We keep losing orders from mid-size factories that make chairs, tables and beds in solid wood. Their mortise and tenon work wanders over three or four old machines, and every re-clamping costs accuracy. I want us to offer a five-axis CNC gantry router that does the lot. It should cut four blanks at once and carry sixteen tools, so each blank gets a saw, a tenon cutter, a mortise bit and a drill without a tool change. Give it two stations, so one person can load safely at one while the other is being cut. Plan on 60 machines a year.

Blanks are chair parts up to 1 m at one station and bed rails up to 2 m at the other, 25 to 60 mm thick, up to 150 mm wide and 20 kg each. Tools weigh up to 2 kg. Tenons sit on square ends, but mortises can be turned up to 80° round from the top face. Joints should land within 0.2 mm. I'd like 50 m/min between stations. Customers change parts once or twice a shift, and ten minutes for that is fine.

A typical site gives us 9 x 4 m of floor including the operator's console, 3.2 m under the ducts, and a floor and forklift good for 5.5 t. The power cabinet and other auxiliary units stand by the wall and don't count. There's 380 V three-phase, with 46 kW allowed for our motors, air at 0.6 MPa, and two 120 mm dust hoses overhead. Build cost has to stay under €100,000 a machine, or the old machines stay where they are.

## Design

## What four blanks at once demands

Four operations in four lanes make the sixteen tools. A 10 mm bit at a spindle's full 1.9 N m pushes with 1.9 / 0.005 = 380 N, so four push with 1,520 N. That is the worst continuous cutting load. The heaviest blank adds 196 N.

| Choice | Taken | Rejected, and why |
|---|---|---|
| Travel along the bed | gantry moves 6,100 over a fixed bed | a table that long passing under a fixed bridge needs 12.2 m of floor, and carries the loader's station away |
| Long drive | rack and pinion | a 45 mm screw over 6.7 m whirls near 150 rpm; 50 m/min at 40 lead needs 1,250 |
| Sixteen tools | eight double-ended 3.5 kW spindles, 28 kW | sixteen single ones take 56 kW, over the whole allowance |
| Fifth axis | each blank tilts on its own tables | tilting a common spindle beam by 80° lifts one outer lane and drops the other by 412 x sin 80° = 406 |
| Table drive | one actuator per table | a rod linking four cranks reaches a dead point at each end of a 180° range |
| Setting for a new part | beams pushed by hand, held by rail brakes | eight more servo carriages, for two changes a shift |

The last choice follows from the price. The 24 table actuators work against it, but the tilt range needs them.

## A bed that carries two kinds of traffic

Clamp beams and end stops slide on size-25 rails on top. The gantry runs on size-30 rails on the flanks, so it passes over every beam. A mineral-cast bed of 6.8 x 1 x 0.4 m would weigh about 6.5 t, over the floor limit by itself. I weld 100 x 220 x 10 tube instead, relieve it, then mill the rail seats.

Each gantry rail sits in a groove 5 deep. Its shoulder, not screw friction, carries the weight.

Two beams hold the short blanks and four the long ones, with four tables on each beam. Lifting stops rise 220, to 25 above the pads, locate the blank's end and drop away.

## A head that hangs forward

The tool beam's axis is 765 ahead of the cross beam's middle. The moving mass, about 1,320 kg by estimate, has its centre some 300 ahead of the columns. The long guide blocks therefore sit 350 ahead of the post and 50 behind it. Centred on the post, the front pair would be at 200 and the rear pair would be pulled upward.

The cross beam is 220 x 320 x 12 tube. Taking the whole 4,700 N head at 765 gives 3,600 N m. Shared by two 725 lengths, that twists it 0.00009 rad, or 0.07 mm at the tools.

## Sixteen noses in one square tube

Spindles cross a 200 square aluminium beam in two rows, shifted 69 either side of the lanes. Neighbouring 100 mm bodies then pass with at least 37 between them. Saws point forward, tenon cutters back, mortise bits down and drills up; turning the beam (B) brings each into use. The motors are enclosed, so they are water-cooled.

The beam has 5.5 clearance at each yoke arm and lifts straight in. Reducer and trunnion then enter from outside.

## Axis forces, needed and available

| Axis | Needed | Available |
|---|---|---|
| Y, gantry | 1,520 N cutting | 2 x 7.2 N m x 10 x 0.9 / 0.030 = 4,320 N |
| X, saddle | 1,520 N | one such drive, 2,160 N |
| Z, slide | 1,000 N left after balancing, plus feed | 9.55 x 2π x 0.9 / 0.010 = 5,400 N |
| B, tool beam | 1,520 x 0.295 = 448 N m | reducer 410 rated, 1,030 peak |
| A, table | see below | 45 N m rated, 135 peak |

Y's 12,900 N peak gives 9.8 m/s² on the estimated mass, or about 7.5 with the motor rotors' inertia. Each side has its own motor and rack, so the wide gantry isn't pushed from one side.

Unbalanced, the 4,700 N head would use most of Z's motor. Two 63 bore cylinders lift 2 x 3,117 mm² x 0.6 = 3,740 N at the top, and about 4,750 N at the bottom as the receiver's pressure rises. If air fails, the motor brake holds 12 x 2π / 0.010 = 7,500 N.

Every extra millimetre of Z stroke adds two of height: one of cylinder, one of rod. I keep the stroke to 580, so the rods end at 2.80 m and 0.4 m stays free under the ducts. B then stops 29 below the pads. The saw reaches 36 into a blank from below and 44 from above, enough for 60.

## Holding and tilting a blank

A swing clamp pulls with 1,056 mm² x 0.6 = 630 N. Two tables have four clamps; at an assumed friction of 0.3 the pads hold 760 N, against 380 + 196 = 576 N for a cut midway between the tables. A cut at an overhanging end loads the nearer table more. A cut right over one table puts 380 + 98 = 478 N on two clamps that hold 380, so the blank can slip and be thrown. Spindle torque shows a knot too late and a bit's thrust not at all, so the controller caps feed and depth of cut. The twofold hold usual in fixtures leaves a cut 760 / 2 - 196 = 184 N midway, 380 / 2 - 98 = 92 N over one table and less beyond it; the feeds and depths that stay within this have to be found by test, and cost cutting time.

The clamp arm is narrowest at its rod hole: 630 N x 85 / 361 mm³ = 148 MPa. S235 would leave a factor of only 1.6 under repeated clamping, so I use 42CrMo4: even trebled at the hole's edge, 444 MPa stays under its yield of 750.

With two tables sharing a 60 thick blank, each takes 98 x 0.132 = 13 N m from weight and 190 x 0.162 = 31 N m from the bit. The table's own weight, about 10 N m, pushes the sum past 45 N m, and the actuator's peak lasts only a second, so the controller must bar such cuts. At the 184 N above, the bit's share falls to 92 x 0.162 = 15 N m and the sum to about 38.

## How the pieces are made

Sixty machines need 1,440 pedestals and 1,440 tables a year. That pays for sand-casting patterns. Nothing else needs patterns, moulds or dies of its own.

| Pieces | Material | Process and what it asks |
|---|---|---|
| Bed, cross beam, columns, saddle, yoke | S235 | sawn tube and cut plate, welded, relieved; raised pads or sunk seats to mill |
| Clamp beams | S235 tube | sawn; block seats milled in one holding |
| Console feet | S235 angle | sawn, drilled; welded under the plinth |
| Pedestals, tables | cast iron | sand cast; 1.5° draft, 3 stock on machined faces |
| Pads, fences | phenolic laminate | milled from sheet of finished thickness |
| Clamp arms | 42CrMo4 | laser-cut, drilled, tapped |
| Tool beam | 6061-T6 | sawn extrusion, routed face by face |
| Trunnion, bearing housing | C45 | turned; trunnion seat ground |
| Saw arbors | 42CrMo4 | turned |
| Hood and lid sheets, drive covers | DC01 | laser-cut and bent |
| Windows | polycarbonate | routed |

Guides, racks, gearboxes, servos, reducer, spindles, actuators, cylinders, chains and controls are bought, apart from two small sensor boards.

## Cables, hoses and turning parts

Three energy chains serve Y, X and Z. Eight spindle leads and two water hoses pass through the hollow far trunnion. B is limited to ±200°, which spreads over 1,600 of loom as 125° per metre. Station lines roll in the trough between the bed tubes.

## Building and servicing it

Weld and mill the bed, then fit rails and racks. Add stops and clamp beams, columns and cross beam, saddle, yoke and tool beam. Hood, button arms and console come last, and the console is anchored to the customer's floor. Slotted plates set the pinion mesh. Dowels fix the cross beam and Z motor shelf once they are true. A front lid gives access to the tools; a pump oils axis guides, pinions and ball nut.

## Check against the brief

| Target | Verdict |
|---|---|
| Four blanks, sixteen tools, two stations | met |
| Blanks 1 m and 2 m, 150 wide | met with the tables level; B's axis must reach from 0.35 to 5.30 m along the bed and goes from -0.27 to 5.83; 33 left to the next lane's clamp screws |
| 25 to 60 thick | met; 20 to 70, with the clamp feet reset above 46 |
| 20 kg blanks | missed at full cut: clamping holds by calculation only near midway between the tables, and slips over or beyond one, and tilted tables pass their actuators' rating; the controller must cap the cuts; throttled cuts at a blank's end, and tilting under them, to be tested |
| 2 kg tools | not shown; needs the spindle maker's load and speed limits for 2 kg on each nose, then a running test |
| Mortises to 80° | met to about 45 thick, with the clamp feet set to suit and 4 left to the column; missed at 60 thick, where an outer lane's clamp screw reaches 640 from the bed's middle and the passing column's inner face stands at 630. With the fence edge up, a blank 150 wide and 60 thick also runs 5 into the next lane's clamp cylinder near 33°. Lanes and columns must stand further apart, by an amount to be laid out, which widens tool beam, cross beam and hood |
| 0.2 mm | not shown; the bed's sag alone may exceed it (see below); to be worked out, then tested |
| 50 m/min | met; 3,000 / 10 x π x 0.060 = 56.5 |
| Ten-minute change | to be tested; doubtful past 46 thick, where the second station's 32 clamp feet get 600 / 32 = 19 s each and the beams none; if so, the feet need a quick setting |
| 9 x 4 m floor | not yet shown; 7.8 x 3.9 m as drawn, with hood travel, console and its floor conduit; still to be laid out with fences, scanner fields and wider lanes, which push the console out again, and only 0.1 m of depth is left for them |
| 3.2 m height | met; 2.80 m |
| 5.5 t | met by estimate; 4.5 t |
| 380 V, 46 kW | met; 28 + 6.9 + 6 + 4.8 = 45.7 kW of motors; only four spindles cut at once, which leaves 14 kW for losses |
| 0.6 MPa air, two 120 mm hoses | met in size: cylinder forces are reckoned at 0.6, and the hood has two 120 ports; the hoses' slack over 6.1 m of travel is still to be laid out |
| Safe loading | missed until fences, scanners, the hood's strip curtains and the conduit's cover are fitted |
| €100,000 | not costed; hand-set beams, welded tube and sand castings serve it, but parts and hours must be priced before release |

The safety shortfall is the hood. It is open below and behind, and reaches 1.3 m from the bed's middle, past the light curtains and the button posts at 1.1 m. Fences must close the far side and the ends, and laser scanners must keep the gantry away from anyone in front of a station or at the console; their fields follow from its stopping distance and must fit the 4 m floor. Strip curtains must close the hood's underside and back; their length, where they brush over clamps and blanks, has to be tried.

Bed sag threatens accuracy most. With the saddle at one end, one side carries about 9.1 kN. Over a 2,260 bay that is 0.29 mm if simply supported and 0.07 if built in; the welded frame lies between. Its sag must be worked out before release, together with the cross beam's twist; if they leave too little of the 0.2 mm, the long bays need more legs.

Other limits and open points:
- Four bits at full torque exceed B's continuous rating by a tenth, so the controller must hold them below it; at the clamps' limit they take 4 x 184 x 0.295 = 217 N m.
- End work needs the tables near level, because B goes only 29 below the pads. That meets tenons on square ends, where the 40 cutter's axis sinks at most 20.
- One table tilted alone meets its neighbour at about 50°, so the controller must keep the four together.
- On castors, a push of roughly 110 N at 1.5 m would tip the console. It stands instead on two steel angles, each held by two M10 floor anchors, so it doesn't roll. Even with its weight left out, a 500 N push at 1.5 m lifts each angle with 750 / 0.36 / 2 = 1,040 N. The angle's outer edge, 25 beyond the anchor, can pry the anchor's pull up to 1,040 x 71 / 25 = 2,950 N, so the anchors are chosen for 3 kN.
- The console's middle is 2.15 m from the bed's, which leaves a body's 0.5 m beside the passing hood; at 1.8 m there would be less than 0.2. Its hatch swings right across that gap and 0.02 into the hood's path, and still takes 0.1 of the gap when fully open, so it is opened only with the gantry stopped. Nothing enforces that yet: the hatch needs a switch in the stop chain.
- The console's conduit, 45 thick, crosses the floor where the second station's loader walks, and can trip someone carrying a blank. It needs a ramped cover, which isn't drawn.

The model that follows has neither the guarding nor the wider lanes yet. Guarding and cutting limits hold up release because people could be hurt; the wider lanes hold it up because you asked for 60 thick blanks.

design.py (build123d, millimetres) builds the pieces and their assembly, and ends with product, the parts list, where each made piece names the folder of its shop programs. Its other words: bodies: what moves as one, the first standing still; joins: how the copies of a body hold; joints: a tree, each at 0 in the pose drawn; stops: copies that meet at the end of a range; loops: pins that close a linkage; couples: gears, screws, belts and cables; cables: drawn only; order: each copy with the way it comes from, and how far; show: about six seconds of the product at work; carries: the load of its use; yearly: how many are made in a year; spec: the ratings, loads, sizes and flows of such a product; drives: what moves each axis; tools: tool points with their payload; tolerances: datums, sizes and fits that matter, by piece. Part 1 of 7:

FILE: design.py
"""Five-axis CNC gantry router for solid wood: four lanes, sixteen tools, two stations.

The gantry (Y) runs along x, the saddle (X) along y, the slide (Z) along z. The tool beam (B) turns
about y, and the 24 clamp tables (A) tilt about x.
"""
import math
from collections import defaultdict

from build123d import *


# ---------------------------------------------------------------- standards
PITCH = {3: 0.5, 4: 0.7, 5: 0.8, 6: 1, 8: 1.25, 10: 1.5, 12: 1.75, 16: 2, 22: 1}  # ISO 261
CLEAR = {3: 3.4, 4: 4.5, 5: 5.5, 6: 6.6, 8: 9, 10: 11, 16: 17.5, 22: 22.5}  # ISO 273; IEC 60947-5-1 buttons
COUNTERBORE = {5: 9.5, 6: 11, 8: 14.5, 10: 17.5}
CAP_HEAD = {3: (5.5, 2.5), 4: (7, 3), 5: (8.5, 4), 6: (10, 5), 8: (13, 6), 10: (16, 8)}  # ISO 4762: across, key
BUTTON_HEAD = {4: (7.6, 2.2, 2.5), 5: (9.5, 2.75, 3), 6: (10.5, 3.3, 4)}  # ISO 7380: across, high, key
NUT = {4: (7, 3.2), 5: (8, 4.7), 6: (10, 5.2), 16: (24, 14.8)}  # ISO 4032: across flats, high
WASHER = (8.4, 16, 1.6)  # ISO 7089, M8
SUNK_HEAD = {4: (8.96, 2.5)}  # ISO 10642: across, key
DOWEL, DOWEL_IN, GRIND_STOCK = 8, 10, 0.5  # ISO 2338 m6 in reamed holes; what the grinder takes off a plate
CLINCH = (5.4, 0.9, 7.9, 2)  # self-clinching nut M4: shank and body, across and high
SHEET, LEAD_IN, FIT = 2, 0.5, 0.04  # covers; chamfer at seats; play that comes off a spigot
KEY_PROUD, KEYWAY_DEEP = 2.5, 2.8  # DIN 6885, key 6 x 6
SCREW_STANDARD = {"Cap": "ISO4762", "Button": "ISO7380", "Countersunk": "ISO10642", "Set": "ISO4026"}  # those that turn or shake go in with threadlocker
CABLE_HOLE = 50
SEAT, GROOVE_PLAY = 5, 0.1  # milled after welding and stress relief: a pad's height, a seat's depth, the stock on a face; play of a guide in its groove

# Profile guides HGH25CA, HGH30CA and, with the long block, HGH30HA (ISO 12090-1)
GUIDE = {25: dict(rail_w=23, rail_h=22, seat=13, height=40, width=48, length=84, grid=35, m=6, deep=8, pitch=60, strip=15),
         30: dict(rail_w=28, rail_h=26, seat=14, height=45, width=60, length=98, grid=40, m=8, deep=12, pitch=80, strip=20)}
GUIDE["30H"] = {**GUIDE[30], "length": 120, "along": 60}
H25, H30, RAIL_END, STRIP_T = GUIDE[25]["height"], GUIDE[30]["height"], 20, 0.3

# ---------------------------------------------------------------- bed: origin on the floor, middle of the near end
BED_L, BED_HALF, BED_TOP, END_T = 6800, 500, 515, 12
TUBE_W, TUBE_H, WALL = 100, 220, 10
RAIL_L = BED_L - 2 * END_T
TUBE_L = RAIL_L / 2  # two lengths a side, butt-welded: the saw takes 6000
TUBE_X = (END_T + TUBE_L / 2, BED_L - END_T - TUBE_L / 2)
TUBE_Y, TUBE_Z, TUBE_UNDER = BED_HALF - TUBE_W / 2, BED_TOP - TUBE_H / 2, BED_TOP - TUBE_H
WELL_HALF, CROSS_TOP = BED_HALF - TUBE_W, 495
LEG_W, LEG_X = 200, (112, 2270, 4530, 6688)
FOOT_Z, FOOT_T, FOOT_OUT, JACK_OUT, GUSSET_T = 15, 20, 110, 65, 10
LEG_Z = FOOT_Z + FOOT_T
END_BAY, MID_BAY = LEG_X[1] - LEG_X[0] - LEG_W, LEG_X[2] - LEG_X[1] - LEG_W
END_BAY_X = ((LEG_X[0] + LEG_X[1]) / 2, (LEG_X[2] + LEG_X[3]) / 2)
SILL, SILL_Z, POST_T, PANEL_POST = 80, 80, 20, 40  # behind the panels
PANEL_Z, PANEL_GAP, PANEL_SCREW_Z = (47, 291), 3, (SILL_Z, 274)
END_BAY_SCREWS, MID_BAY_SCREWS = (-945, 0, 945), (35, 995)
PORT_D, PORT_Z, PORT_GRID = 190, 160, 190
TIE_W, TIE_T, TROUGH_Z, TROUGHS, WEB_HOLE = 150, 25, 50, 6, (300, 115)  # under the troughs
TROUGH = [(-WELL_HALF, 345), (-WELL_HALF, TUBE_UNDER), (-150, TROUGH_Z), (150, TROUGH_Z), (WELL_HALF, TUBE_UNDER), (WELL_HALF, 345)]
TROUGH_HOLE = [a + (b - a) / 4 for a, b in zip(*TROUGH[3:5])]  # for the stations' cables and hoses
STATION_RAIL_Y, Y_RAIL_Z, RACK_BACK_Z = 470, 476, 431
RAIL_PAD_W, FLANK_PAD_Z, FLANK_PAD_T = 35, (400, 500), 2 * SEAT
Y_SEAT, STATION_SEAT = BED_HALF + SEAT, BED_TOP + SEAT
RAIL_BUFFER_IN, RAIL_BUFFER_D, RAIL_BUFFER_H = 16, 30, 25
BUFFER_Z, BUFFER_Y, BUFFER_BAR_T, BUFFER_BAR_SCREWS = 376, 570, 20, (430, 470)
CAP_L = 12
TRAY_Y, TRAY_W, TRAY_H, TRAY_T, TRAY_ARM, TRAY_ARM_WALL, TRAY_ARM_X = 760, 140, 50, 6, 30, 4, 42
Y_SWITCH_Z, Y_SWITCH_WAY, Y_DOG_X = 330, -210, (180, 6280)  # a dog at each end of the travel

# Button arms: origin on the floor under the bed's flank
ARM_X, ARM_W, ARM_T, ARM_TOP = (LEG_X[0], BED_L / 2, LEG_X[3]), 120, 4, 560
ARM_FLANGE, ARM_FLANGE_Z, ARM_BOLTS = (180, 130, 10), 200, (150, 90)
ARM_UPPER = [(-10, 260), (-130, 260), (-180, 225), (-480, 225), (-530, 275), (-530, ARM_TOP)]
ARM_LOWER = [(-600, ARM_TOP), (-600, 135, 100), (-10, 135)]
ARM_POST_Y, ARM_CAP_T, BOX_SCREWS, BOX_BUTTON_PITCH = -565, 5, 124, 40
GUN_AT, GUN_L = (40, 510), 95
CURTAIN_Y, CURTAIN_Z, CURTAIN_L, CURTAIN_SCREWS = -335, 182, 310, 330

# ---------------------------------------------------------------- rack drives: origin on the rack's seat, z along the motor
MODULE, PINION_TEETH, RACK, RACK_SCREW_IN, GEAR_RATIO = 2, 30, 24, 9, 10
RACK_TEETH, RACK_SCREWS, RACK_LENGTHS = 154, 8, 7
RACK_L = RACK_TEETH * math.pi * MODULE
RACK_SCREW_PITCH = RACK_L / RACK_SCREWS
PINION_R, PINION_HUB, PINION_SCREW_Z = MODULE * PINION_TEETH / 2, 45, 33
PINION_OFF = RACK - MODULE + PINION_R  # from the rack's back to the pinion's axis
PLATE_T = 25  # saddle, slide and yoke plates
CARRIER_T = PLATE_T + SEAT  # carriage plates and saddle shelf
MESH_PLATE, MESH_BOLTS, MESH_SLOT, MESH_CUP, MESH_POCKET, MESH_FLOOR = (200, 120, 15), (166, 80), 4, 116, 94, 12
GEARBOX_Z, GEARBOX_SHAFT_L = 54, 48  # the mesh plate's cup sinks the gearbox through its carrier, to 40 from the middle of the teeth
MESH_Z = (GEARBOX_Z - MESH_FLOOR, H30 + PLATE_T, H30 + PLATE_T + MESH_PLATE[2])  # under the cup, under the flange, top
MESH_WAY = (MESH_CUP + 6, MESH_CUP + 6 + MESH_SLOT)
OILER_D, OILER_PORT_Z = 40, 34
OILER_X = -PINION_R - MODULE - OILER_D / 2
OILER_WAY = (OILER_D + 4 - 2 * OILER_X, OILER_D + 4)
GEARBOX_L, GEARBOX_SPIGOT, GEARBOX_PCD = 130, 80, 100
SERVO_SQ, SERVO_SPIGOT, SERVO_PCD, SERVO_FLANGE, SERVO_SHAFT, SERVO_SHAFT_L = 130, 110, 145, 13, 22, 55  # 130 servo flange
SERVO_L, BRAKE_SERVO_L, POWER_SOCKET, ENCODER_SOCKET = 200, 215, (87, 55), (73, 16)  # sockets: from the axis, from the end
HUB_SCREW = (-16, GEARBOX_L - 22)  # across the slit of the gearbox's hub

# ---------------------------------------------------------------- gantry: column pieces from the post's middle, on the foot
GANTRY_X, FOOT_TOP, COLUMN_Y, COLUMN_W, COLUMN_T = 1445, 556, 725, 190, 10
CARRIAGE_L, CARRIAGE_X, CARRIAGE_H, DECK_T, CHEEK_T = 530, -150, 276, 20, 12
CARRIAGE_IN, CARRIAGE_OUT = Y_SEAT + H30 - SEAT, 825
Y_BLOCKS_X = (-200, 200)
POST_HALF, POST_H, NOSE_T = 100, 710, 6
NOSE = [(-POST_HALF, 475), (-235, 475, 110), (-235, 214, 14), (-373, 76, 14), (-373, 0)]
FLANGE, FLANGE_BOLTS, FLANGE_WAY, BEAM_FOOT_W = (240, 260, 15), (80, 232), (140, 80), 190
METER, Y_METER_Z, Y_OIL_WAY_X = (50, 30, 20), -75, 110  # oil distributor under each foot cover
COVER_OUT, COVER_R, COVER_LAP, COVER_SCREWS = 97, 85, 55, ((45, -55), (45, -200))
VENT, VENT_PITCH, VENT_Z, END_VENT_L, END_VENT_AT = (62, 13), (90, 26), -186, 58, (-40, -162)
BEAM_W, BEAM_H, BEAM_L, BEAM_WALL, BEAM_CAP_T = 220, 320, 1770, 12, 5
BEAM_Z = FOOT_TOP + POST_H + FLANGE[2] + SEAT + BEAM_H / 2
X_RAIL_Z, X_RAIL_L = 128, 1720
BUFFER_LUG, X_BUFFER_Y, X_BUFFER_Z = (20, 40, 42), 460, -55  # between beam and saddle, a braking way past each dog
RACK_PAD, RACK_PAD_X, X_RACK_BACK = (50, 10), -71, -90
STOP_BOX_AT, STOP_BOX_SCREWS, X_DOG_Y = (15, -10), 54, 350
# At its lowest B lies 29 under the pads: ends are worked with the tables up to 30 degrees from level, and sides from above at any tilt
Y_RANGE, X_RANGE, Z_RANGE, B_RANGE, A_RANGE = (-950, 5150), (-465, 235), (-580, 0), (-200, 200), (-90, 90)

# ---------------------------------------------------------------- saddle: origin on its back, at the height of the beam's middle
SADDLE_Y, SADDLE_HALF, SADDLE_Z, SADDLE_NOTCH = 115, 420, (-250, 750), (345, -190)
X_BLOCKS_Y = (-370, 370)
SADDLE_WINDOWS = ((60, 235), ((-110, 150), (300, 470)))
RISER_Y, RISER_W, RISER_H, Z_RAIL_L = 295, 40, 75, 1000
Z_RAIL_MID = sum(SADDLE_Z) / 2
SHELF_L, SHELF_Y, SHELF_RIB_Y = 295, (-400, 160), (-250, 130)
SHELF_Z = BEAM_H / 2 + RACK_PAD[1] + H30
X_PINION_X = BEAM_W / 2 + H30 + X_RACK_BACK + PINION_OFF
SADDLE_BOX = [(SHELF_L + SHEET, SHELF_Z), (SHELF_L + SHEET, SADDLE_Z[1], 50), (1, SADDLE_Z[1])]
SADDLE_BOX_SCREWS, SADDLE_BOX_END_SCREW = (-360, -120, 120), (20, SHELF_Z + PLATE_T / 2)
PINION_GUARD, PINION_GUARD_H = [(-25, -110), (47, -110), (47, 110), (-25, 110)], H30 - 2
SUPPORT_H, SUPPORT_BOLTS, JOURNAL, SCREW_D, SCREW_LEAD = 48, 85, 25, 32, 10  # BK25 and BF25
SUPPORT_SEAT, SUPPORT_SEAT_W, SEAT_R = 2, 126, 10
SCREW_X = SUPPORT_SEAT - PLATE_T - SUPPORT_H
FLOATING_Z, FIXED_Z, NUT_Z, NUT_BLOCK_H, NUT_D, NUT_PCD = (-230, -200), (595, 637), 465, 60, 50, 70
NUT_BLOCK_W, NUT_BLOCK_BOLTS, NUT_FLANGE, NUT_SUNK = 90, (60, 34), (88, 15), 8.5
Z_BUFFER_L, Z_OVERRUN = 65, 35  # past each end of Z the nut meets a buffer after 5; pistons and blocks have room for 35
MOTOR_SHELF, MOTOR_SHELF_BOLTS, MOTOR_SHELF_DOWELS, COUPLING_Z = (140, 220, 20), 156, 196, (668, 740)
BALANCER_Y, BALANCER_H, BALANCER_Z, BALANCER_FEET, BALANCER_FLOOR, PISTON_T = 150, 50, -156, (50, 32), 40, 30  # ISO 15552, 63 bore, MS1 feet
BALANCER_STROKE = 2 * Z_OVERRUN - Z_RANGE[0]
BALANCER_L = 121 + BALANCER_STROKE
RECEIVER_AT, RECEIVER_D, RECEIVER_L, RECEIVER_OUT, RECEIVER_BOLTS = (295, 480), 220, 460, 130, (90, 500)  # on the saddle's back
X_METER_AT, FILL_WAY = (-228, 225), (255, 380)
Z_SWITCH_AT, SWITCH_SCREWS = (57, NUT_Z + 40), 20
BOARD, BOARD_HOLES, BOARD_AT, STANDOFF_H = (100, 70, 1.6), (90, 60), (-290, 620), 10
BOARD_INLET, BOARD_TRUNK, BOARD_SENSORS, PLUG_H = (-12, -24), (13, -24), [(x, 22) for x in (-27, -9, 9, 27)], 8

# ---------------------------------------------------------------- head: origin in the middle of the tool beam
HEAD_AT = (-610, 0, 90)  # from the saddle
SLIDE_BACK = -HEAD_AT[0] - PLATE_T - RISER_H - H30
SLIDE_FRONT = SLIDE_BACK - PLATE_T
SLIDE_HALF, SLIDE_Z, Z_BLOCKS_Z, Z_METER_Z = 340, (235, 635), (326, 574), 465
YOKE_W, YOKE_H, YOKE_WALL, YOKE_HALF, YOKE_TOP, OUTRIGGER_W = 200, 150, 8, 585 + GRIND_STOCK, 468, 100
YOKE_Z = YOKE_TOP - YOKE_H / 2
YOKE_ARM_HALF, YOKE_ARM_R, YOKE_WAY, ARM_COVER_W, ARM_COVER_SCREWS = 110, 60, 100, 182, (150, 420)
BEARER, BEARER_X, BEARER_SCREW = (15, 315, 30), 68, 295  # carry the hood's sides
MAST, MAST_TOP, MAST_ARM_T = (80, 50, 4), 1224, 20
TOOL_BEAM, TOOL_BEAM_WALL, TOOL_BEAM_HALF, BEAM_END_T, BEAM_END_BOLTS = 200, 20, 561, 20 - 2 * GRIND_STOCK, (180, 100)
HUB_Y = TOOL_BEAM_HALF + BEAM_END_T
HUB_PILOT, HUB_PCD, REDUCER_SPIGOT, REDUCER_D, REDUCER_PCD, B_RATIO = 60, 100, 160, 195, 175, 121  # size-40 cycloidal reducer
ARM_FACE = YOKE_HALF + PLATE_T - GRIND_STOCK
REDUCER_FLANGE, ADAPTER_L = 24, 38
BEARING, SEAL, TRUNNION_BORE, TRUNNION_FLANGE, RETAINER_T, RETAINER_PCD, BEARING_CAP_PCD = (70, 110, 20), (80, 100, 10), 44, 9, 4, 57, 130  # 6014
BEARING_Z, BEARING_FLOAT = 4, 1  # from the arm's outer face; the reducer locates the beam, and the outer ring floats
HOUSING_PLAY, HOUSING_DOWELS, SLEEVE_BORE = 1, 180, 39  # the housing centres itself on the trunnion, and is pinned there
LANES, LANE_PITCH = 4, 275
LANE_Y = [(k - (LANES - 1) / 2) * LANE_PITCH for k in range(LANES)]
ROW_SHIFT = 69  # saws to one side of the lanes and bits to the other, so that the spindles pass each other
SPINDLE_D, SPINDLE_FLANGE, SPINDLE_PCD, NOSE_END, SHANK_IN, SHANK, THICK_SHANK = 100, (140, 15), 120, 210, 35, 12, 20  # ER32 (DIN 6499)
SPINDLE_WAY, LEAD_GROOVE, SPINDLE_SOCKET, INLET_ASIDE = SPINDLE_D + 1, 12, 130, 10
COLLET_D, COLLET_L, COLLET_TAPER, NOSE_THREAD, NOSE_FACE = 32, 40, 8, 40, NOSE_END - 11
SAW_D, SAW_T, SAW_TEETH, SAW_OUT, SAW_BORE, SAW_PCD, SAW_FLANGE, TOOL_OUT = 130, 3, 30, 43, 20, 32, 42, 85  # 44 deep; thicker blanks from above and below

HOOD_FRONT, HOOD_BACK, HOOD_UNDER, HOOD_HALF, HOOD_CHAMFER, CHEEK_IN = -408, 463, -116, 945, 50, 775
HOOD_TOP = YOKE_TOP + SHEET
ROOF_FRONT, ROOF_SCREWS, RIB_T, RIB_W = -125, (120, 340), 6, 40
HOOD_NOSE = [(HOOD_FRONT + HOOD_CHAMFER, HOOD_TOP), (HOOD_FRONT, HOOD_TOP - HOOD_CHAMFER),
             (HOOD_FRONT, HOOD_UNDER + HOOD_CHAMFER), (HOOD_FRONT + HOOD_CHAMFER, HOOD_UNDER)]
CHEEK = [(ROOF_FRONT, HOOD_TOP), *HOOD_NOSE, (-80, HOOD_UNDER)]
FRONT_WINDOW = [(-357, 368), (-307, 424), (-133, 424, 35), (-133, -65, 35), (-307, -65), (-357, -9)]
FRONT_PANE = [(-382, 385), (-322, 448), (-108, 448), (-108, -89), (-322, -89), (-382, -26)]
FRONT_PANE_SCREWS = [(-340, 410), (-128, 434), (-368, 180), (-122, 180), (-340, -51), (-128, -75)]
REAR_WINDOW = [(215, 230, 30), (430, 230, 3), (430, -85, 3), (171, -85, 30)]
REAR_PANE = [(196, 260), (457, 260), (457, -108), (140, -108)]
REAR_PANE_SCREWS = [(208, 246), (443, 246), (157, -95), (443, -95)]
PANE_T = 4
TOWER_FRONT, TOWER_HALF, TOWER_H, TOWER_R = 80, 400, 506, 30
TOWER = [(HOOD_BACK, TOWER_HALF), (TOWER_FRONT, TOWER_HALF, TOWER_R), (TOWER_FRONT, -TOWER_HALF, TOWER_R), (HOOD_BACK, -TOWER_HALF)]
DUST_D, DUST_H, DUST_X, DUST_Y, BAFFLE_X = 120, 150, 220, 190, 345
HINGE_X, HINGE_R, HINGE_Y, HINGE_SCREWS, LEAF_T = ROOF_FRONT - 3, 6, (-360, 0, 360), (16, 50), 3
HINGE_Z = HOOD_TOP + HINGE_R
LID = [(HINGE_X - 3, HOOD_TOP), *HOOD_NOSE[:2], (HOOD_FRONT, 155)]
LID_OPEN, LID_HALF, LID_MID_HALF, LID_RIB_Y, LID_BAR = 80, 772, 420, 440, 20
LID_WINDOW, LID_WINDOW_Z, LID_PANE_SCREWS = (720, 160), 298, (250, 186)
LID_BUFFER_AT, LID_SWITCH_AT = (HOOD_FRONT + RIB_W + RAIL_BUFFER_D / 2, 215), (HOOD_FRONT + RIB_W + 15, 176)  # behind the end ribs
LID_LOCK_AT, LID_LOCK_SCREWS, LID_BOLT_D, LID_BOLT_THROW = (HOOD_FRONT + 26, 196), 44, 8, 12  # inside the near cheek
STRUT_HOOD, STRUT_LID, STRUT_EYE, STRUT_HEAD_HUB, STRUT_TUBE_L = (-200, 414), (-386, 260), 10, 16, 200
STRUT_Y = LID_HALF - RIB_T - STRUT_HEAD_HUB + STRUT_EYE / 2

# Energy chains: each is drawn as its resting run and its moving loop
LINK, CHAIN_W, CHAIN_H, CHAIN_CHEEK, CHAIN_LUG, CHAIN_SCREWS = 65, 100, 50, 8, 38, 44
CHAIN_HEADINGS = {"Y": [180 - 22.5 * (k + 0.5) for k in range(7)] + [15] * 9 + [0] * 3,
                  "X": [180 - 30 * (k + 0.5) for k in range(6)] + [0] * 8,
                  "Z": [180 - 36 * (k + 0.5) for k in range(5)] + [0] * 3}
CHAIN_RUN = {"Y": 46, "X": 9, "Z": 8}
Y_CHAIN_LUG_X, X_CHAIN_X, X_CHAIN_Y, Z_CHAIN_Y, Z_CHAIN_Z, CHAIN_BRACKET_T = -247, 53, -750, -475, 840, 8
B_LOOP_Y, B_BEND = ARM_FACE + 130, 90  # the spindles' loom in the far arm's cover; B twists 1600 of it, 125 degrees a metre
X_CABLE_HOLES, Z_CABLE_X, B_CABLE_Y = ((X_CHAIN_X - 17, -40), (X_CHAIN_X + 17, 30)), 68, -535

# ---------------------------------------------------------------- stations
STATION_Z = STATION_SEAT + H25
CLAMP_BEAM_X, STOP_X = ((925, 1298), (3290, 3670, 4150, 4660)), (542, 2900)
STATION_TRAVEL = (1250, 1400)
CLAMP_BEAM, CLAMP_BEAM_WALL, CLAMP_BLOCKS_X, ACCESS_D = (300, 160, 1010), 10, (-105, 105), 13
END_COVER_T, END_COVER_SCREWS, HOSE_HOLE, HOSE_HOLES = 3, (290, 84), 30, ((-60, 72), (60, 72))
VALVE_BOX = [(-130, 0), (-130, -68, 22), (130, -68, 22), (130, 0)]
VALVE_BOX_Z, SELECTOR_X, SELECTOR_Z = (18, 134), (-62, 62), 78
RED_CAP = [(0, CLAMP_BEAM[1]), (0, VALVE_BOX_Z[1]), (-80, VALVE_BOX_Z[1]), (-80, 120)]
LOCK_L, LOCK_SCREWS = 36, 35
BLOCK_SEAT, BRAKE_RELIEF = 2, (80, 12)  # milled into each beam's underside
BUMPER_AT, BUMPER_H, BUMPER_PILLAR = (200, 70), 60, 60  # keep fingers and stop plates clear of the next beam's tables
JUNCTION, JUNCTION_HOLES = (150, 70, 45), (-40, 40)  # under each beam

# Clamp unit: origin on the beam's top, under the face where the actuator meets the pedestal
A_HEIGHT, EAR_R, DRAFT, CAST_STOCK = 165, 62, 1.5, 3
PEDESTAL_HALF, PEDESTAL_T, PEDESTAL_BOLTS, PEDESTAL_SEAT, PEDESTAL_DOWELS = 50, 32, (170, 56), 13, 140
PEDESTAL = [(-94, -CAST_STOCK), (126, -CAST_STOCK), (126, 10), (PEDESTAL_T, 58, 8), (PEDESTAL_T, 240), (0, 240), (0, 58, 8), (-94, 10)]
OUTPUT_D, OUTPUT_PCD, OUTPUT_IN, GEAR_D, GEAR_FLANGE, GEAR_PCD = 60, 40, 4, 76, (98, 8), 88  # size-25 strain wave actuator
EAR_X, ACTUATOR_L, ACTUATOR_PLUG = (-32, -3), 124, (94, 122)
TABLE_X, TABLE_Y, TABLE_Z, TABLE_RIB = (-160, 152), (-65, 62), (68, 90), (50, 122)  # from the A axis
PAD_T, PAD_SCREWS, FENCE, FENCE_PITCH = 12, 240, (12, 22), 90
TABLE_MID, PAD_Z = sum(TABLE_X) / 2, TABLE_Z[1] + PAD_T
SWING_X, SWING_SQ, SWING_Z, SWING_BOLTS, SWING_BOLT_Z = (TABLE_MID - 108, TABLE_MID + 108), 60, (8, 92), 44, 79
SWING_Y = TABLE_Y[1] + SWING_SQ / 2
SWING_BORE, SWING_ROD, SWING_FLATS, ROD_TOP, SWING, SWING_DROP, SWING_PISTON = 40, 16, (14, 5), 178, 90, 45, (60, 72)
FOOT_STEM = (-14, 54)  # as set it grips blanks 20 to 46 thick, and screwed up by 25, to 70; the stem then ends 240 from the A axis
FINGER = [(-24, 0), (13, 0), (13, 24), (-9, 24, 2), (-9, 48, 4), (-100, 48, 2), (-100, 42, 2), (-130, 42, 2), (-130, 28, 2), (-68, 28, 2), (-68, 33, 2), (-24, 33, 4)]
FINGER_T, FINGER_REACH = 15, 85

# Stop carriage: origin on the tops of its blocks
SHOE_X, SHOE_W, SHOE_T, STOP_BLOCKS_X, STOP_LOCK_X = (-142, 105), 60, 14 - GRIND_STOCK, (-60, 60), -122
STOP_POST = [(-70, SHOE_T), (70, SHOE_T), (28, 55), (28, 100), (-28, 100), (-28, 55)]
STOP_POST_T, STOP_BAR_T, STOP_BAR_TOP = 10, 20, 135
LIFT_Y, LIFT_BLOCK_Z, LIFT_RAIL_L, LIFT_TOP, LIFT_PLATE, LIFT_SCREWS, LIFT = 280, 85, 400, 220, (610, 110, 12), (20, 80), 220
STOP_PLATE, LIFT_SQ, LIFT_CYLINDER_Z, LIFT_BOLTS, STOP_PEG_Y = ((-5, 105), 1080, 10), 46, (-210, 100), (32, 84), 435
FACE_BAR, FACE_BAR_Z, FACE_BAR_PITCH, FACE_BAR_SUNK, STOP_VALVE_Y, VALVE_SCREWS = (790, 80, 35), 107, 350, 12, -430, 36

# ---------------------------------------------------------------- console: origin on the floor under the cabinet's front
CONSOLE_AT, CONSOLE_TOP, CABINET_D, CABINET_HALF, DESK_HALF, STAND_HALF, DESK_UNDER = (2945, -2150), 1800, 250, 290, 270, 260, 880  # 500 clear of the passing hood
PLINTH = [(-205, 0), (-205, -100), (-255, -135), (-255, -270, 40), (250, -270, 40), (250, 0)]
PLINTH_Z, PLINTH_T = (75, 155), 5
PLINTH_FLOOR_T = 15  # keeps the weight low
CONSOLE_FOOT, CONSOLE_FOOT_Y, ANCHORS = (400, 8), 250, (320, 50)  # angle 75 x 75 x 8 under each side; its two M10 floor anchors are set on site and not drawn
STAND_FRONT, STAND_BACK = [(-100, DESK_UNDER), (-140, DESK_UNDER), (-5, PLINTH_Z[1]), (35, PLINTH_Z[1])], 85
CABINET_Z = (DESK_UNDER + SHEET, CONSOLE_TOP - SHEET)
CABINET = [(CABINET_D, 260), (CABINET_D, CABINET_HALF), (0, CABINET_HALF), (0, -CABINET_HALF), (CABINET_D, -CABINET_HALF), (CABINET_D, -260)]
SHELF_TOP = 922
DESK = [(0, 1435), (-20, 1435), (-135, 1040), (-135, SHELF_TOP), (-375, SHELF_TOP), (-375, CABINET_Z[0])]
BEZEL, SCREEN, SCREEN_U, SCREEN_CUT, SCREEN_SCREWS = (540, 400, 3), (410, 330), -40, (370, 290), (390, 200)
PANEL_BUTTONS = [(218, 100), (218, 5), (218, -90)]
DOOR_Z, DOOR_LOCK = (1438, 1797), (-250, 1612)
DOOR_WAY, DOOR_GAP, GASKET_W, HATCH_OPEN, CAM_BACK = ((-273, 235), (DOOR_Z[0] + 45, DOOR_Z[1] - 45)), 3, 10, 254, -19.2
DOOR_PIN, DOOR_HINGE_Z, DOOR_HINGE_SCREWS = (-DOOR_GAP / 2, CABINET_HALF + 5), (1500, 1735), (24, 36)
DOOR_STOP_AT = (215, 1620)
DOOR_HOLES, DESK_GUSSET, HOOK_L = [(y, 1775) for y in (-253, 253)], (135, 125), 70
EARTH_AT, BED_EARTH_X, LUG_T, LUG_L = (150, -200), 4420, 2.5, 22  # in the console's floor and in the chain tray
BACK_T, BACK_SCREWS, CONDUIT_AT = 3, (548, 400), (-180, 215)
HANDLE_AT, HANDLE_L, FILTER_AT, FILTER_SCREWS, PENDANT_AT = (-45, 1230), 130, (135, 1620), 105, (50, 1345)
MOUSE_TRAY, MOUSE_AT, KEYBOARD_AT = ((-345, -145), 160, 4), (-245, -315), (-295, 45)
CONTROLS = {"CNC controller": ((0, 1600), (300, 200, 80)), "Power supply": ((150, 1330), (160, 100, 40)),
            "Safety relay": ((-60, 1330), (90, 100, 110))}  # place and size on the back plate
CONSOLE_BOARD_AT, DESK_WAY, PENDANT_WAY = (-170, 1130), (60, 1015), (-305, 10)

X, Y, Z = Vector(1, 0, 0), Vector(0, 1, 0), Vector(0, 0, 1)
ORIGIN, SIDES = (0, 0, 0), (-1, 1)
PLAN, SIDE, FRONT = Plane.XY, Plane.XZ, Plane.YZ  # sketches in (x, y), (x, z) and (y, z)
ADD, CUT = Mode.ADD, Mode.SUBTRACT
UPRIGHT = (Align.CENTER, Align.CENTER, Align.MIN)


# ================================================================ patterns
def span(size, middle=0):
    return middle - size / 2, middle + size / 2


def row(count, pitch, middle=0):
    return [middle + (k - (count - 1) / 2) * pitch for k in range(count)]


def grid(du, dv, u=0, v=0):
    return [(a, b) for a in span(du, u) for b in span(dv, v)]


def ring(pcd, count, start=45, u=0, v=0):
    turns = [math.radians(start + 360 * k / count) for k in range(count)]
    return [(u + pcd / 2 * math.cos(a), v + pcd / 2 * math.sin(a)) for a in turns]


def rect(u, v, r=0):
    return [(u[0], v[0], r), (u[1], v[0], r), (u[1], v[1], r), (u[0], v[1], r)]


def at_x(x, points):
    return [(x, u, v) for u, v in points]


def at_y(y, points):
    return [(u, y, v) for u, v in points]


def at_z(z, points):
    return [(u, v, z) for u, v in points]


def rail_holes(size, length):
    pitch = GUIDE[size]["pitch"]
    return row(int(length - 2 * RAIL_END) // pitch + 1, pitch)


def block_bolts(size, middles):
    g = GUIDE[size]
    return [p for u, v in middles for p in grid(g.get("along", g["grid"]), g["grid"], u, v)]


def stand(at, up, along=None):
    """The place of a piece whose z points along up and whose x along along."""
    up = Vector(up)
    return Plane(Vector(at), x_dir=along or (Y if abs(up.X) > 0.9 else X), z_dir=up).location


def point(place, *at):
    return (place * Pos(*at)).position


def inset(path, t):
    """The path moved t to its left."""
    spots = [Vector(*p[:2]) for p in path]
    ways = [(b - a).normalized() for a, b in zip(spots, spots[1:])]
    moved = []
    for p, spot, a, b in zip(path, spots, ways[:1] + ways, ways + ways[-1:]):
        q = spot + Z.cross(a + b) * (t / (1 + a.dot(b)))
        moved.append((q.X, q.Y, *p[2:]))
    return moved


def skins(path, t):
    """Both faces of a sheet that lies to the left of the path, with their bend radii (inside: t, unless given)."""
    right, left = [path[0][:2]], [inset(path, t)[0][:2]]
    for a, p, b, q in zip(path, path[1:], path[2:], inset(path, t)[1:]):
        outer = p[2] if len(p) > 2 else 2 * t
        turns_left = (p[0] - a[0]) * (b[1] - p[1]) > (p[1] - a[1]) * (b[0] - p[0])
        right.append((*p[:2], outer if turns_left else outer - t))
        left.append((*q[:2], outer - t if turns_left else outer))
    return right + [path[-1][:2]], left + [inset(path, t)[-1][:2]]


def outline(corners):
    """A sketch through corners (u, v) or (u, v, fillet radius)."""
    with BuildSketch() as sketch:
        with BuildLine():
            Polyline(*[c[:2] for c in corners], close=True)
        make_face()
        for radius in sorted({c[2] for c in corners if len(c) > 2 and c[2]}):
            spots = [c[:2] for c in corners if c[2:] == (radius,)]
            fillet([v for v in sketch.vertices() if any(math.dist((v.X, v.Y), s) < 1e-4 for s in spots)], radius)
    return sketch.sketch.face()


# ================================================================ features, used inside BuildPart
def pad(plane, corners, between, mode=ADD):
    """An outline extruded between two levels of the axis square to its plane."""
    way = Vector(*(abs(c) for c in plane.z_dir))
    extrude(Pos(way * between[0]) * (plane * outline(corners)), between[1] - between[0], dir=way, mode=mode)


def block(x, y, z, mode=ADD):
    with Locations((min(x), min(y), min(z))):
        Box(abs(x[1] - x[0]), abs(y[1] - y[0]), abs(z[1] - z[0]), align=Align.MIN, mode=mode)


def bosses(points, way, d, length, mode=ADD):
    with Locations(*[stand(p, way) for p in points]):
        Cylinder(d / 2, length, align=UPRIGHT, mode=mode)


def holes(points, way, d, depth):
    bosses(points, way, d, depth, CUT)


def counterbored(points, way, m, depth, sunk):
    holes(points, way, CLEAR[m], depth)
    holes(points, way, COUNTERBORE[m], sunk)


def tapped(points, way, m, depth):
    """Blind threads, with the tap drill three pitches deeper and its point."""
    core, deep = round(m - PITCH[m], 1), depth + 3 * PITCH[m]
    holes(points, way, m, depth)
    holes(points, way, core, deep)
    with Locations(*[stand(Vector(p) + way * deep, way) for p in points]):
        Cone(core / 2, 0, 0.3 * core, align=UPRIGHT, mode=CUT)


def slots(points, way, along, length, width, depth):
    with BuildSketch(*[Plane(stand(p, way, along)) for p in points]) as sketch:
        SlotOverall(length, width)
    extrude(sketch.sketch, depth, dir=way, mode=CUT)


def turned(profile, mode=ADD):
    """A profile of (diameter, z) revolved about z."""
    revolve(SIDE * outline([(p[0] / 2, *p[1:]) for p in profile]), Axis.Z, mode=mode)


def hexagon(across, z, mode=ADD):
    pad(PLAN, ring(across / math.cos(math.pi / 6), 6, 0), z, mode)


def tube(plane, u, v, wall, between):
    """Rectangular hollow section, EN 10210."""
    pad(plane, rect(span(u), span(v), wall + 2), between)
    pad(plane, rect(span(u - 2 * wall), span(v - 2 * wall), 2), between, CUT)


def bent(plane, path, t, between):
    right, left = skins(path, t)
    pad(plane, right + left[::-1], between)


# ================================================================ parts list
PIECES = {}
STEEL, THIN, SHAFT, IRON, ALU, PHENOLIC = "mild steel S235", "steel DC01", "steel C45", "cast iron", "aluminium 6061-T6", "phenolic laminate"
TOUGH = "alloy steel 42CrMo4"  # bought quenched and tempered
WHITE, GREY, RED, BLACK = "#e6e8ea paint", "#48525c paint", "#e01424 paint", "#1c1c1e paint"
BRIGHT, DARK, PLASTIC, PANE = "steel", "blackened steel", "#1e1f22 plastic", "#8c0410 translucent plastic"


def made(name, material, finish, **more):
    def enter(make):
        PIECES[name] = {"folder": make.__name__.removeprefix("make_"), "material": material, "finish": finish, **more}
        return make
    return enter


def bought(name, sold_as, finish, material="steel", grams=None, threads=()):
    def enter(make):
        PIECES[name] = {"bought": sold_as, "finish": finish, "material": material}
        PIECES[name].update({key: value for key, value in (("grams", grams), ("threads", threads)) if value})
        return make
    return enter


def threads(points, way, m, depth, male=False):
    return [{"male": male, "d": m, "pitch": PITCH[m], "from": list(p), "to": list(Vector(p) + way * depth)} for p in points]


# ================================================================ bed
TUBE_SCREWS = {30: rail_holes(30, TUBE_L), 25: rail_holes(25, TUBE_L), "rack": row(RACK_LENGTHS * RACK_SCREWS // 2, RACK_SCREW_PITCH)}
TROUGH_X = row(TROUGHS, RAIL_L / TROUGHS, BED_L / 2)
TROUGH_IN = X.cross(Vector(0, *TROUGH[4]) - Vector(0, *TROUGH[3])).normalized()
TROUGH_WAYS = TROUGH_X[1], TROUGH_X[3]
BED_SCREWS = {key: [x + s * TUBE_L / 2 for s in SIDES for x in screws] for key, screws in TUBE_SCREWS.items()}  # from the bed's middle
RAIL_BUFFERS = span(RAIL_L - 2 * RAIL_BUFFER_IN)
ARM_HOLES = grid(*ARM_BOLTS, 0, ARM_FLANGE_Z)
END_PANEL_HOLES = [(x, z) for x in END_BAY_SCREWS for z in PANEL_SCREW_Z]
MID_PANEL_HOLES = [(x, z) for x in MID_BAY_SCREWS for z in PANEL_SCREW_Z]
CURTAIN_HOLES = [(y, CURTAIN_Z) for y in span(CURTAIN_SCREWS, CURTAIN_Y)]
BOX_HOLES = [(x, 0) for x in span(BOX_SCREWS)]
RACK_SEAT_Z = (FLANK_PAD_Z[0], RACK_BACK_Z)
RAIL_GROOVE_Z = span(GUIDE[30]["rail_w"] + GROOVE_PLAY, Y_RAIL_Z + GROOVE_PLAY / 2)


@made("Bed tube", STEEL, WHITE)
def make_bed_tube():
    with BuildPart() as p:
        tube(FRONT, TUBE_W, TUBE_H, WALL, span(TUBE_L))
        holes([(x, TUBE_Y - STATION_RAIL_Y, TUBE_H / 2) for x in TUBE_SCREWS[25]], -Z, 6, WALL)
        holes([(x, -TUBE_W / 2, Y_RAIL_Z - TUBE_Z) for x in TUBE_SCREWS[30]], Y, 8, WALL)
        holes([(x, -TUBE_W / 2, RACK_BACK_Z - RACK_SCREW_IN - TUBE_Z) for x in TUBE_SCREWS["rack"]], Y, 6, WALL)
    return p.part


@made("Flank pad", STEEL, WHITE)
def make_flank_pad():  # the land between its two seats carries the rail from below and backs the rack from above
    with BuildPart() as p:
        block(span(TUBE_L), (-FLANK_PAD_T, 0), FLANK_PAD_Z)
        for z in (RACK_SEAT_Z, RAIL_GROOVE_Z):
            block(span(TUBE_L), (-FLANK_PAD_T, -SEAT), z, CUT)
        holes([(x, 0, Y_RAIL_Z) for x in TUBE_SCREWS[30]], -Y, CLEAR[8], SEAT)
        holes([(x, 0, RACK_BACK_Z - RACK_SCREW_IN) for x in TUBE_SCREWS["rack"]], -Y, CLEAR[6], SEAT)
    return p.part


def rail_pad(size, length):
    """The rail's screws pass through it, into the tube's wall."""
    block(span(length), span(RAIL_PAD_W), (0, SEAT))
    holes([(x, 0, 0) for x in rail_holes(size, length)], Z, CLEAR[GUIDE[size]["m"]], SEAT)


@made("Station rail pad", STEEL, WHITE)
def make_station_rail_pad():
    with BuildPart() as p:
        rail_pad(25, TUBE_L)
    return p.part


@made("Bed end plate", STEEL, WHITE)
def make_bed_end_plate():
    half = [(BED_HALF, FOOT_Z), (BED_HALF, BED_TOP), (WELL_HALF, BED_TOP), (WELL_HALF, CROSS_TOP, 6)]
    with BuildPart() as p:
        pad(FRONT, half + [(-c[0], *c[1:]) for c in half[::-1]], (0, END_T))
        holes([(0, 0, PORT_Z)], X, PORT_D, END_T)
        holes(at_x(0, grid(PORT_GRID, PORT_GRID, 0, PORT_Z)), X, 10, END_T)
        holes([(0, s * y, BUFFER_Z) for s in SIDES for y in BUFFER_BAR_SCREWS], X, 10, END_T)
        for s in SIDES:
            tapped([(END_T / 2, s * BED_HALF, Y_RAIL_Z)], Y * -s, 5, 12)
    return p.part


@made("Cross tube", STEEL, WHITE)
def make_cross_tube():
    with BuildPart() as p:
        tube(SIDE, LEG_W, TUBE_W, WALL, span(2 * WELL_HALF))
        holes([(0, 0, -TUBE_W / 2)], Z, 9, WALL)  # vent
    return p.part


@made("Leg", STEEL, WHITE)
def make_leg():
    with BuildPart() as p:
        tube(PLAN, LEG_W, TUBE_W, WALL, (LEG_Z, TUBE_UNDER))
        holes([(0, TUBE_W / 2, ARM_FLANGE_Z)], -Y, 25, WALL)  # vent and cable way
    return p.part


@made("End leg", STEEL, WHITE)
def make_end_leg():
    with BuildPart() as p:
        add(make_leg())
        holes(at_y(-TUBE_W / 2, ARM_HOLES), Y, 10, WALL)
        holes([(0, -TUBE_W / 2, ARM_FLANGE_Z)], Y, 25, WALL)
    return p.part


@made("Foot plate", STEEL, WHITE)
def make_foot_plate():
    with BuildPart() as p:
        pad(PLAN, rect(span(LEG_W), (-FOOT_OUT, TUBE_W), 4), (0, FOOT_T))
        holes([(0, -JACK_OUT, 0)], Z, 16, FOOT_T)
    return p.part


@made("Foot gusset", STEEL, WHITE)
def make_foot_gusset():
    with BuildPart() as p:
        pad(FRONT, [(0, 0), (0, 75), (5 - FOOT_OUT, 75, 70), (5 - FOOT_OUT, 0)], span(GUSSET_T))
    return p.part


@made("Leg tie", STEEL, WHITE)
def make_leg_tie():
    with BuildPart() as p:
        Box(TIE_W, 2 * WELL_HALF, TIE_T, align=UPRIGHT)
    return p.part


@made("Leg web", STEEL, WHITE)
def make_leg_web():  # braces an inner leg under the trough, so that the well stays open for the stations' cables
    with BuildPart() as p:
        pad(FRONT, [(160, TROUGH_Z), (WELL_HALF, TROUGH_Z), (WELL_HALF, 282), (394, 282), (160, 56)], span(GUSSET_T))
        holes(at_x(-GUSSET_T / 2, [WEB_HOLE]), X, HOSE_HOLE, GUSSET_T)
    return p.part


@made("End sill", STEEL, WHITE)
def make_end_sill():
    with BuildPart() as p:
        tube(FRONT, SILL, SILL, WALL, span(END_BAY))
        holes([(x, -SILL / 2, 0) for x in END_BAY_SCREWS], Y, 5, WALL)
    return p.part


@made("Middle sill", STEEL, WHITE)
def make_middle_sill():
    with BuildPart() as p:
        tube(FRONT, SILL, SILL, WALL, span(MID_BAY))
        holes([(s * x, -SILL / 2, 0) for s in SIDES for x in MID_BAY_SCREWS], Y, 5, WALL)
    return p.part


@made("Panel post", STEEL, WHITE)
def make_panel_post():
    with BuildPart() as p:
        block(span(PANEL_POST), (0, PANEL_POST), (SILL_Z + SILL / 2, TUBE_UNDER))
        tapped([(0, 0, PANEL_SCREW_Z[1])], Y, 5, 12)
    return p.part


@made("Middle post", STEEL, WHITE)
def make_middle_post():
    with BuildPart() as p:
        block(span(LEG_W), (0, POST_T), (SILL_Z + SILL / 2, TUBE_UNDER))
        holes([(s * MID_BAY_SCREWS[0], 0, PANEL_SCREW_Z[1]) for s in SIDES], Y, 5, POST_T)
        holes(at_y(0, ARM_HOLES), Y, 10, POST_T)
        holes([(0, 0, ARM_FLANGE_Z)], Y, CABLE_HOLE, POST_T)
    return p.part


@made("Trough", THIN, WHITE)
def make_trough():
    with BuildPart() as p:
        bent(FRONT, TROUGH, SHEET, span(RAIL_L // TROUGHS))
        holes([(0, *TROUGH_HOLE)], TROUGH_IN, 80, SHEET)
    return p.part


@made("End panel", THIN, WHITE)
def make_end_panel():
    with BuildPart() as p:
        pad(SIDE, rect(span(END_BAY - 2 * PANEL_GAP), PANEL_Z, 3), span(SHEET))
        holes(at_y(-SHEET / 2, END_PANEL_HOLES), Y, 7, SHEET)
    return p.part


@made("Middle panel", THIN, WHITE)
def make_middle_panel():
    with BuildPart() as p:
        pad(SIDE, rect((1, MID_BAY / 2 - PANEL_GAP), PANEL_Z, 3), span(SHEET))
        holes(at_y(-SHEET / 2, MID_PANEL_HOLES), Y, 7, SHEET)
        holes(at_y(-SHEET / 2, ARM_HOLES[2:]), Y, 13, SHEET)
        holes([(0, -SHEET / 2, ARM_FLANGE_Z)], Y, CABLE_HOLE, SHEET)
    return p.part


@made("Tray arm", STEEL, WHITE)
def make_tray_arm():
    with BuildPart() as p:
        tube(SIDE, TRAY_ARM, TRAY_ARM, TRAY_ARM_WALL, (0, TRAY_Y + TRAY_W / 2 - BED_HALF))
    return p.part


@made("Chain tray", STEEL, WHITE)
def make_chain_tray():
    with BuildPart() as p:
        block((0, LEG_X[2] + LEG_W / 2), span(TRAY_W), (0, TRAY_H))
        block((0, LEG_X[2] + LEG_W / 2), span(TRAY_W - 2 * TRAY_T), (TRAY_T, TRAY_H), CUT)
        holes([(point(Y_CHAIN, *spot).X, spot[1], 0) for spot in run_screws("Y")] + [(BED_EARTH_X, 0, 0)], Z, 6, TRAY_T)
    return p.part


@made("Switch dog", STEEL, WHITE)
def make_switch_dog():
    with BuildPart() as p:
        Box(40, 20, 25, align=UPRIGHT)
    return p.part


@made("Buffer bar", TOUGH, DARK)
def make_buffer_bar():
    with BuildPart() as p:
        block((-BUFFER_BAR_T, 0), (-175, 25), span(50))
        holes([(0, y - BUFFER_Y, 0) for y in BUFFER_BAR_SCREWS], -X, CLEAR[10], BUFFER_BAR_T)
        holes([ORIGIN], -X, 8, BUFFER_BAR_T)
    return p.part


@made("Rail cap", "acetal (POM)", "#1c24b4 plastic")
def make_rail_cap():
    h = SEAT + GUIDE[30]["rail_h"]
    with BuildPart() as p:
        pad(PLAN, rect(span(CAP_L), span(30), 2), (0, h))
        counterbored([(0, 0, h)], -Z, 5, h, h - 20)
    return p.part


@bought("Gantry buffer", "polyurethane buffer 40 x 35 with M8 stud", "#c8a820 plastic", "TPU", 70, threads([ORIGIN], -Z, 8, 18, True))
def make_gantry_buffer():
    with BuildPart() as p:
        turned([(0, -18), (8, -18), (8, 0), (40, 0), (40, 35, 5), (0, 35)])
    return p.part


SLEEVED_BUFFER = "polyurethane buffer 30 x 25 with steel sleeve"

@bought("Rail buffer", SLEEVED_BUFFER, "#e6e496 plastic", "TPU", 25)
@bought("Lid buffer", SLEEVED_BUFFER, "#e8ecec plastic", "TPU", 25)
def make_sleeved_buffer():  # its screw tightens on the sleeve, which is not drawn apart
    with BuildPart() as p:
        turned([(CLEAR[6], 0), (RAIL_BUFFER_D, 0), (RAIL_BUFFER_D, RAIL_BUFFER_H, 2), (CLEAR[6], RAIL_BUFFER_H)])
    return p.part


@bought("Levelling foot", "machine levelling foot M16 x 80, pad 80", DARK, threads=threads([(0, 0, 12)], Z, 16, 66, True))
def make_levelling_foot():
    with BuildPart() as p:
        turned([(0, 0), (80, 0), (80, 6), (30, 11), (16, 11), (16, 78), (0, 78)])
        hexagon(10, (78, 90))
    return p.part


# ---------------------------------------------------------------- button arms and services
@made("Arm flange", STEEL, WHITE)
def make_arm_flange():
    w, h, t = ARM_FLANGE
    with BuildPart() as p:
        pad(SIDE, rect(span(w), span(h, ARM_FLANGE_Z), 8), (-t, 0))
        holes(at_y(0, ARM_HOLES), -Y, CLEAR[10], t)
        holes([(0, 0, ARM_FLANGE_Z)], -Y, CABLE_HOLE, t)
    return p.part


@made("Arm side", STEEL, WHITE)
def make_arm_side():
    with BuildPart() as p:
        pad(FRONT, skins(ARM_UPPER, ARM_T)[0] + skins(ARM_LOWER, ARM_T)[0], span(ARM_T))
        holes(at_x(-ARM_T / 2, CURTAIN_HOLES), X, 4, ARM_T)
        holes([(-ARM_T / 2, CURTAIN_Y + 215, ARM_FLANGE_Z)], X, 14, ARM_T)
    return p.part


@made("Arm back", STEEL, WHITE)
def make_arm_back():
    with BuildPart() as p:
        bent(FRONT, ARM_UPPER, ARM_T, span(ARM_W - 2 * ARM_T))
    return p.part


@made("Arm belly", STEEL, WHITE)
def make_arm_belly():
    with BuildPart() as p:
        bent(FRONT, ARM_LOWER, ARM_T, span(ARM_W - 2 * ARM_T))
        holes(at_y(ARM_LOWER[0][0], [GUN_AT]), Y, 4, ARM_T)
    return p.part


@made("Arm cap", STEEL, WHITE)
def make_arm_cap():
    with BuildPart() as p:
        pad(PLAN, rect(span(144), span(70), 4), (0, ARM_CAP_T))
        holes(at_z(0, BOX_HOLES), Z, 4, ARM_CAP_T)
        holes([ORIGIN], Z, 20, ARM_CAP_T)
    return p.part


BUTTON_STATION = "three-button control station 24 V, IP65"


@bought("Button box base", BUTTON_STATION, PLASTIC, "ABS", 110)
def make_button_box_base():
    with BuildPart() as p:
        pad(PLAN, rect(span(146), span(72), 6), (0, 36))
        pad(PLAN, rect(span(110), span(64), 3), (3, 36), CUT)
        holes(at_z(0, BOX_HOLES), Z, CLEAR[4], 36)
        holes([ORIGIN], Z, 20, 3)
    return p.part


@bought("Button box lid", BUTTON_STATION, "#eeeeee plastic", "ABS", 90)
def make_button_box_lid():
    with BuildPart() as p:
        pad(PLAN, rect(span(146), span(72), 6), (36, 68))
        fillet(p.edges().group_by(Axis.Z)[-1], 3)
        holes(at_z(68, BOX_HOLES), -Z, CLEAR[4], 32)
        holes(at_z(68, BOX_HOLES), -Z, 8, 28)
    return p.part


@bought("Station button", BUTTON_STATION, "chrome", "ABS", 40)
def make_station_button():
    with BuildPart() as p:
        turned([(0, 0), (28, 0), (28, 5), (36, 6), (36, 13, 3), (0, 15)])
    return p.part


@bought("Light curtain", "safety light curtain bar, 300 mm, 24 V 3 W", "#d8a018 paint", ALU, 350)
def make_light_curtain():
    with BuildPart() as p:
        pad(FRONT, rect(span(28), (0, 28), 4), span(CURTAIN_L))
        block(span(CURTAIN_SCREWS + 16), span(20), (0, 3))
        holes([(x, 0, 0) for x in span(CURTAIN_SCREWS)], Z, CLEAR[4], 3)
    return p.part


BLOW_GUN, NOZZLE_THREAD = "air blow gun with holder, 10 bar", ([(0, -14, 16)], -Z, 6, 8)


@bought("Blow gun", BLOW_GUN, "#f0302c plastic", "PA6", 90, threads(*NOZZLE_THREAD))
def make_blow_gun():
    with BuildPart() as p:
        pad(SIDE, [(-9, -GUN_L), (9, -GUN_L), (10, -30), (24, -55, 2), (30, -50, 2), (14, 16, 6), (-14, 16, 6)], (-24, 0))
        holes([ORIGIN], -Y, CLEAR[4], 3)
        holes([(0, -3, 0)], -Y, 9, 21)
        holes(*NOZZLE_THREAD)
    return p.part


@bought("Blow gun nozzle", BLOW_GUN, "chrome", grams=20, threads=threads(*NOZZLE_THREAD, True))
def make_blow_gun_nozzle():
    with BuildPart() as p:
        bosses([(0, -14, 8)], Z, 6, 128)
    return p.part


SERVICE_T, SERVICE_Z, EAR_OUT, EAR_T = 6, 185, 10, 3
SERVICES = {"Connector box": ((345, SERVICE_Z), (450, 130, 90)), "Air unit": ((-190, SERVICE_Z), (130, 130, 70)),
            "Valve bank": ((-370, SERVICE_Z), (120, 80, 60)), "Flow monitor": ((670, 128), (60, 30, 70))}  # on the far flank
SOCKETS_X = row(6, 70)
LUBRICATOR_AT, LUBRICATOR = (0, 300), (110, 170, 100)  # on the far column


def ear_holes(size, u=0, v=0):
    """The two screws of a boxed unit with an ear at each end."""
    return [(a, v) for a in span(size[0] + 2 * EAR_OUT, u)]


def ears(size):
    pad(PLAN, rect(span(size[0] + 4 * EAR_OUT), span(30), 4), (0, EAR_T))
    holes(at_z(0, ear_holes(size)), Z, CLEAR[4], EAR_T)


@made("Service plate", STEEL, WHITE)
def make_service_plate():
    with BuildPart() as p:
        pad(SIDE, rect((-470, 730), (110, 264), 6), (0, SERVICE_T))
        holes(at_y(0, ARM_HOLES), Y, CLEAR[10], SERVICE_T)
        holes([(0, 0, ARM_FLANGE_Z)], Y, CABLE_HOLE, SERVICE_T)
        holes(at_y(0, [h for at, size in SERVICES.values() for h in ear_holes(size, *at)]), Y, 4, SERVICE_T)
    return p.part


@bought("Connector box", "terminal box with six keyed heavy-duty sockets size 16B, cable entry plates, 500 V, earth stud", "#9a9ea2 paint", ALU, 5000)
def make_connector_box():
    w, h, d = size = SERVICES["Connector box"][1]
    with BuildPart() as p:
        pad(PLAN, rect(span(w), span(h), 8), (0, d))
        for x in SOCKETS_X:
            pad(PLAN, rect(span(44, x), span(100), 5), (d, d + 25))
        ears(size)
    return p.part


@bought("Air unit", "filter, regulator and oiler G1/2 with gauge and pressure switch, 10 bar", "aluminium", ALU, 1300)
def make_air_unit():
    w, h, d = size = SERVICES["Air unit"][1]
    with BuildPart() as p:
        block(span(w), span(44), (0, d))
        bosses([(x, 0, d / 2) for x in span(w / 2)], Y, 46, h / 2 + 20)
        bosses([(-w / 4, 0, d / 2)], -Y, 36, h / 2 - 5)
        bosses([(-w / 4, 0, d)], Z, 40, 18)
        ears(size)
    return p.part


@bought("Valve bank", "manifold with eight 5/2 solenoid valves and check valve, 24 V 3 W", "aluminium", ALU, 1100)
def make_valve_bank():
    w, h, d = size = SERVICES["Valve bank"][1]
    with BuildPart() as p:
        block(span(w), span(h - 20), (0, 25))
        for x in row(8, 15):
            block(span(14, x), span(h), (25, d))
        ears(size)
    return p.part


@bought("Flow monitor", "coolant flow monitor 1 to 10 l/min, 24 V, with quick couplings for feed and return", "brass", "brass C360", 700)
def make_flow_monitor():
    w, h, d = size = SERVICES["Flow monitor"][1]
    with BuildPart() as p:
        pad(PLAN, rect(span(w), span(h), 3), (0, d))
        bosses([(x, 0, d) for x in span(w / 2)], Z, 20, 30)
        ears(size)
    return p.part


@bought("Lubricator", "central lubrication pump 1 l with level switch, 24 V 20 W", "#d8d2b4 plastic", "PA6", 2200)
def make_lubricator():
    w, h, d = LUBRICATOR
    with BuildPart() as p:
        pad(SIDE, rect(span(w), (0, d), 12), span(h))
        bosses([(0, -h / 2, d / 2)], -Y, 50, 35)
        ears(LUBRICATOR)
    return p.part


@bought("Oil distributor", "volumetric oil distributor, six metered outlets for 4 mm tube", "aluminium", ALU, 120)
def make_oil_distributor():
    w, h, d = METER
    with BuildPart() as p:
        pad(PLAN, rect(span(w), span(h), 2), (0, d))
        ears(METER)
    return p.part


@bought("Earth lug", "ring terminal M6 with serrated washer", "zinc steel", "copper")
def make_earth_lug():  # on bare metal
    with BuildPart() as p:
        Cylinder(7, LUG_T, align=UPRIGHT)
        block((-10, 0), span(6), (0, LUG_T))
        bosses([(-8, 0, 4)], -X, 7, LUG_L - 8)
        holes([ORIGIN], Z, CLEAR[6], LUG_T)
    return p.part


def grommet(hole, t=SHEET):
    """For sheet whose face is at z = 0."""
    turned([(hole - 5, 3), (hole + 5, 3), (hole + 8, 0), (hole, 0), (hole, -t), (hole + 2, -t), (hole - 1, -t - 3), (hole - 5, -t - 3)])
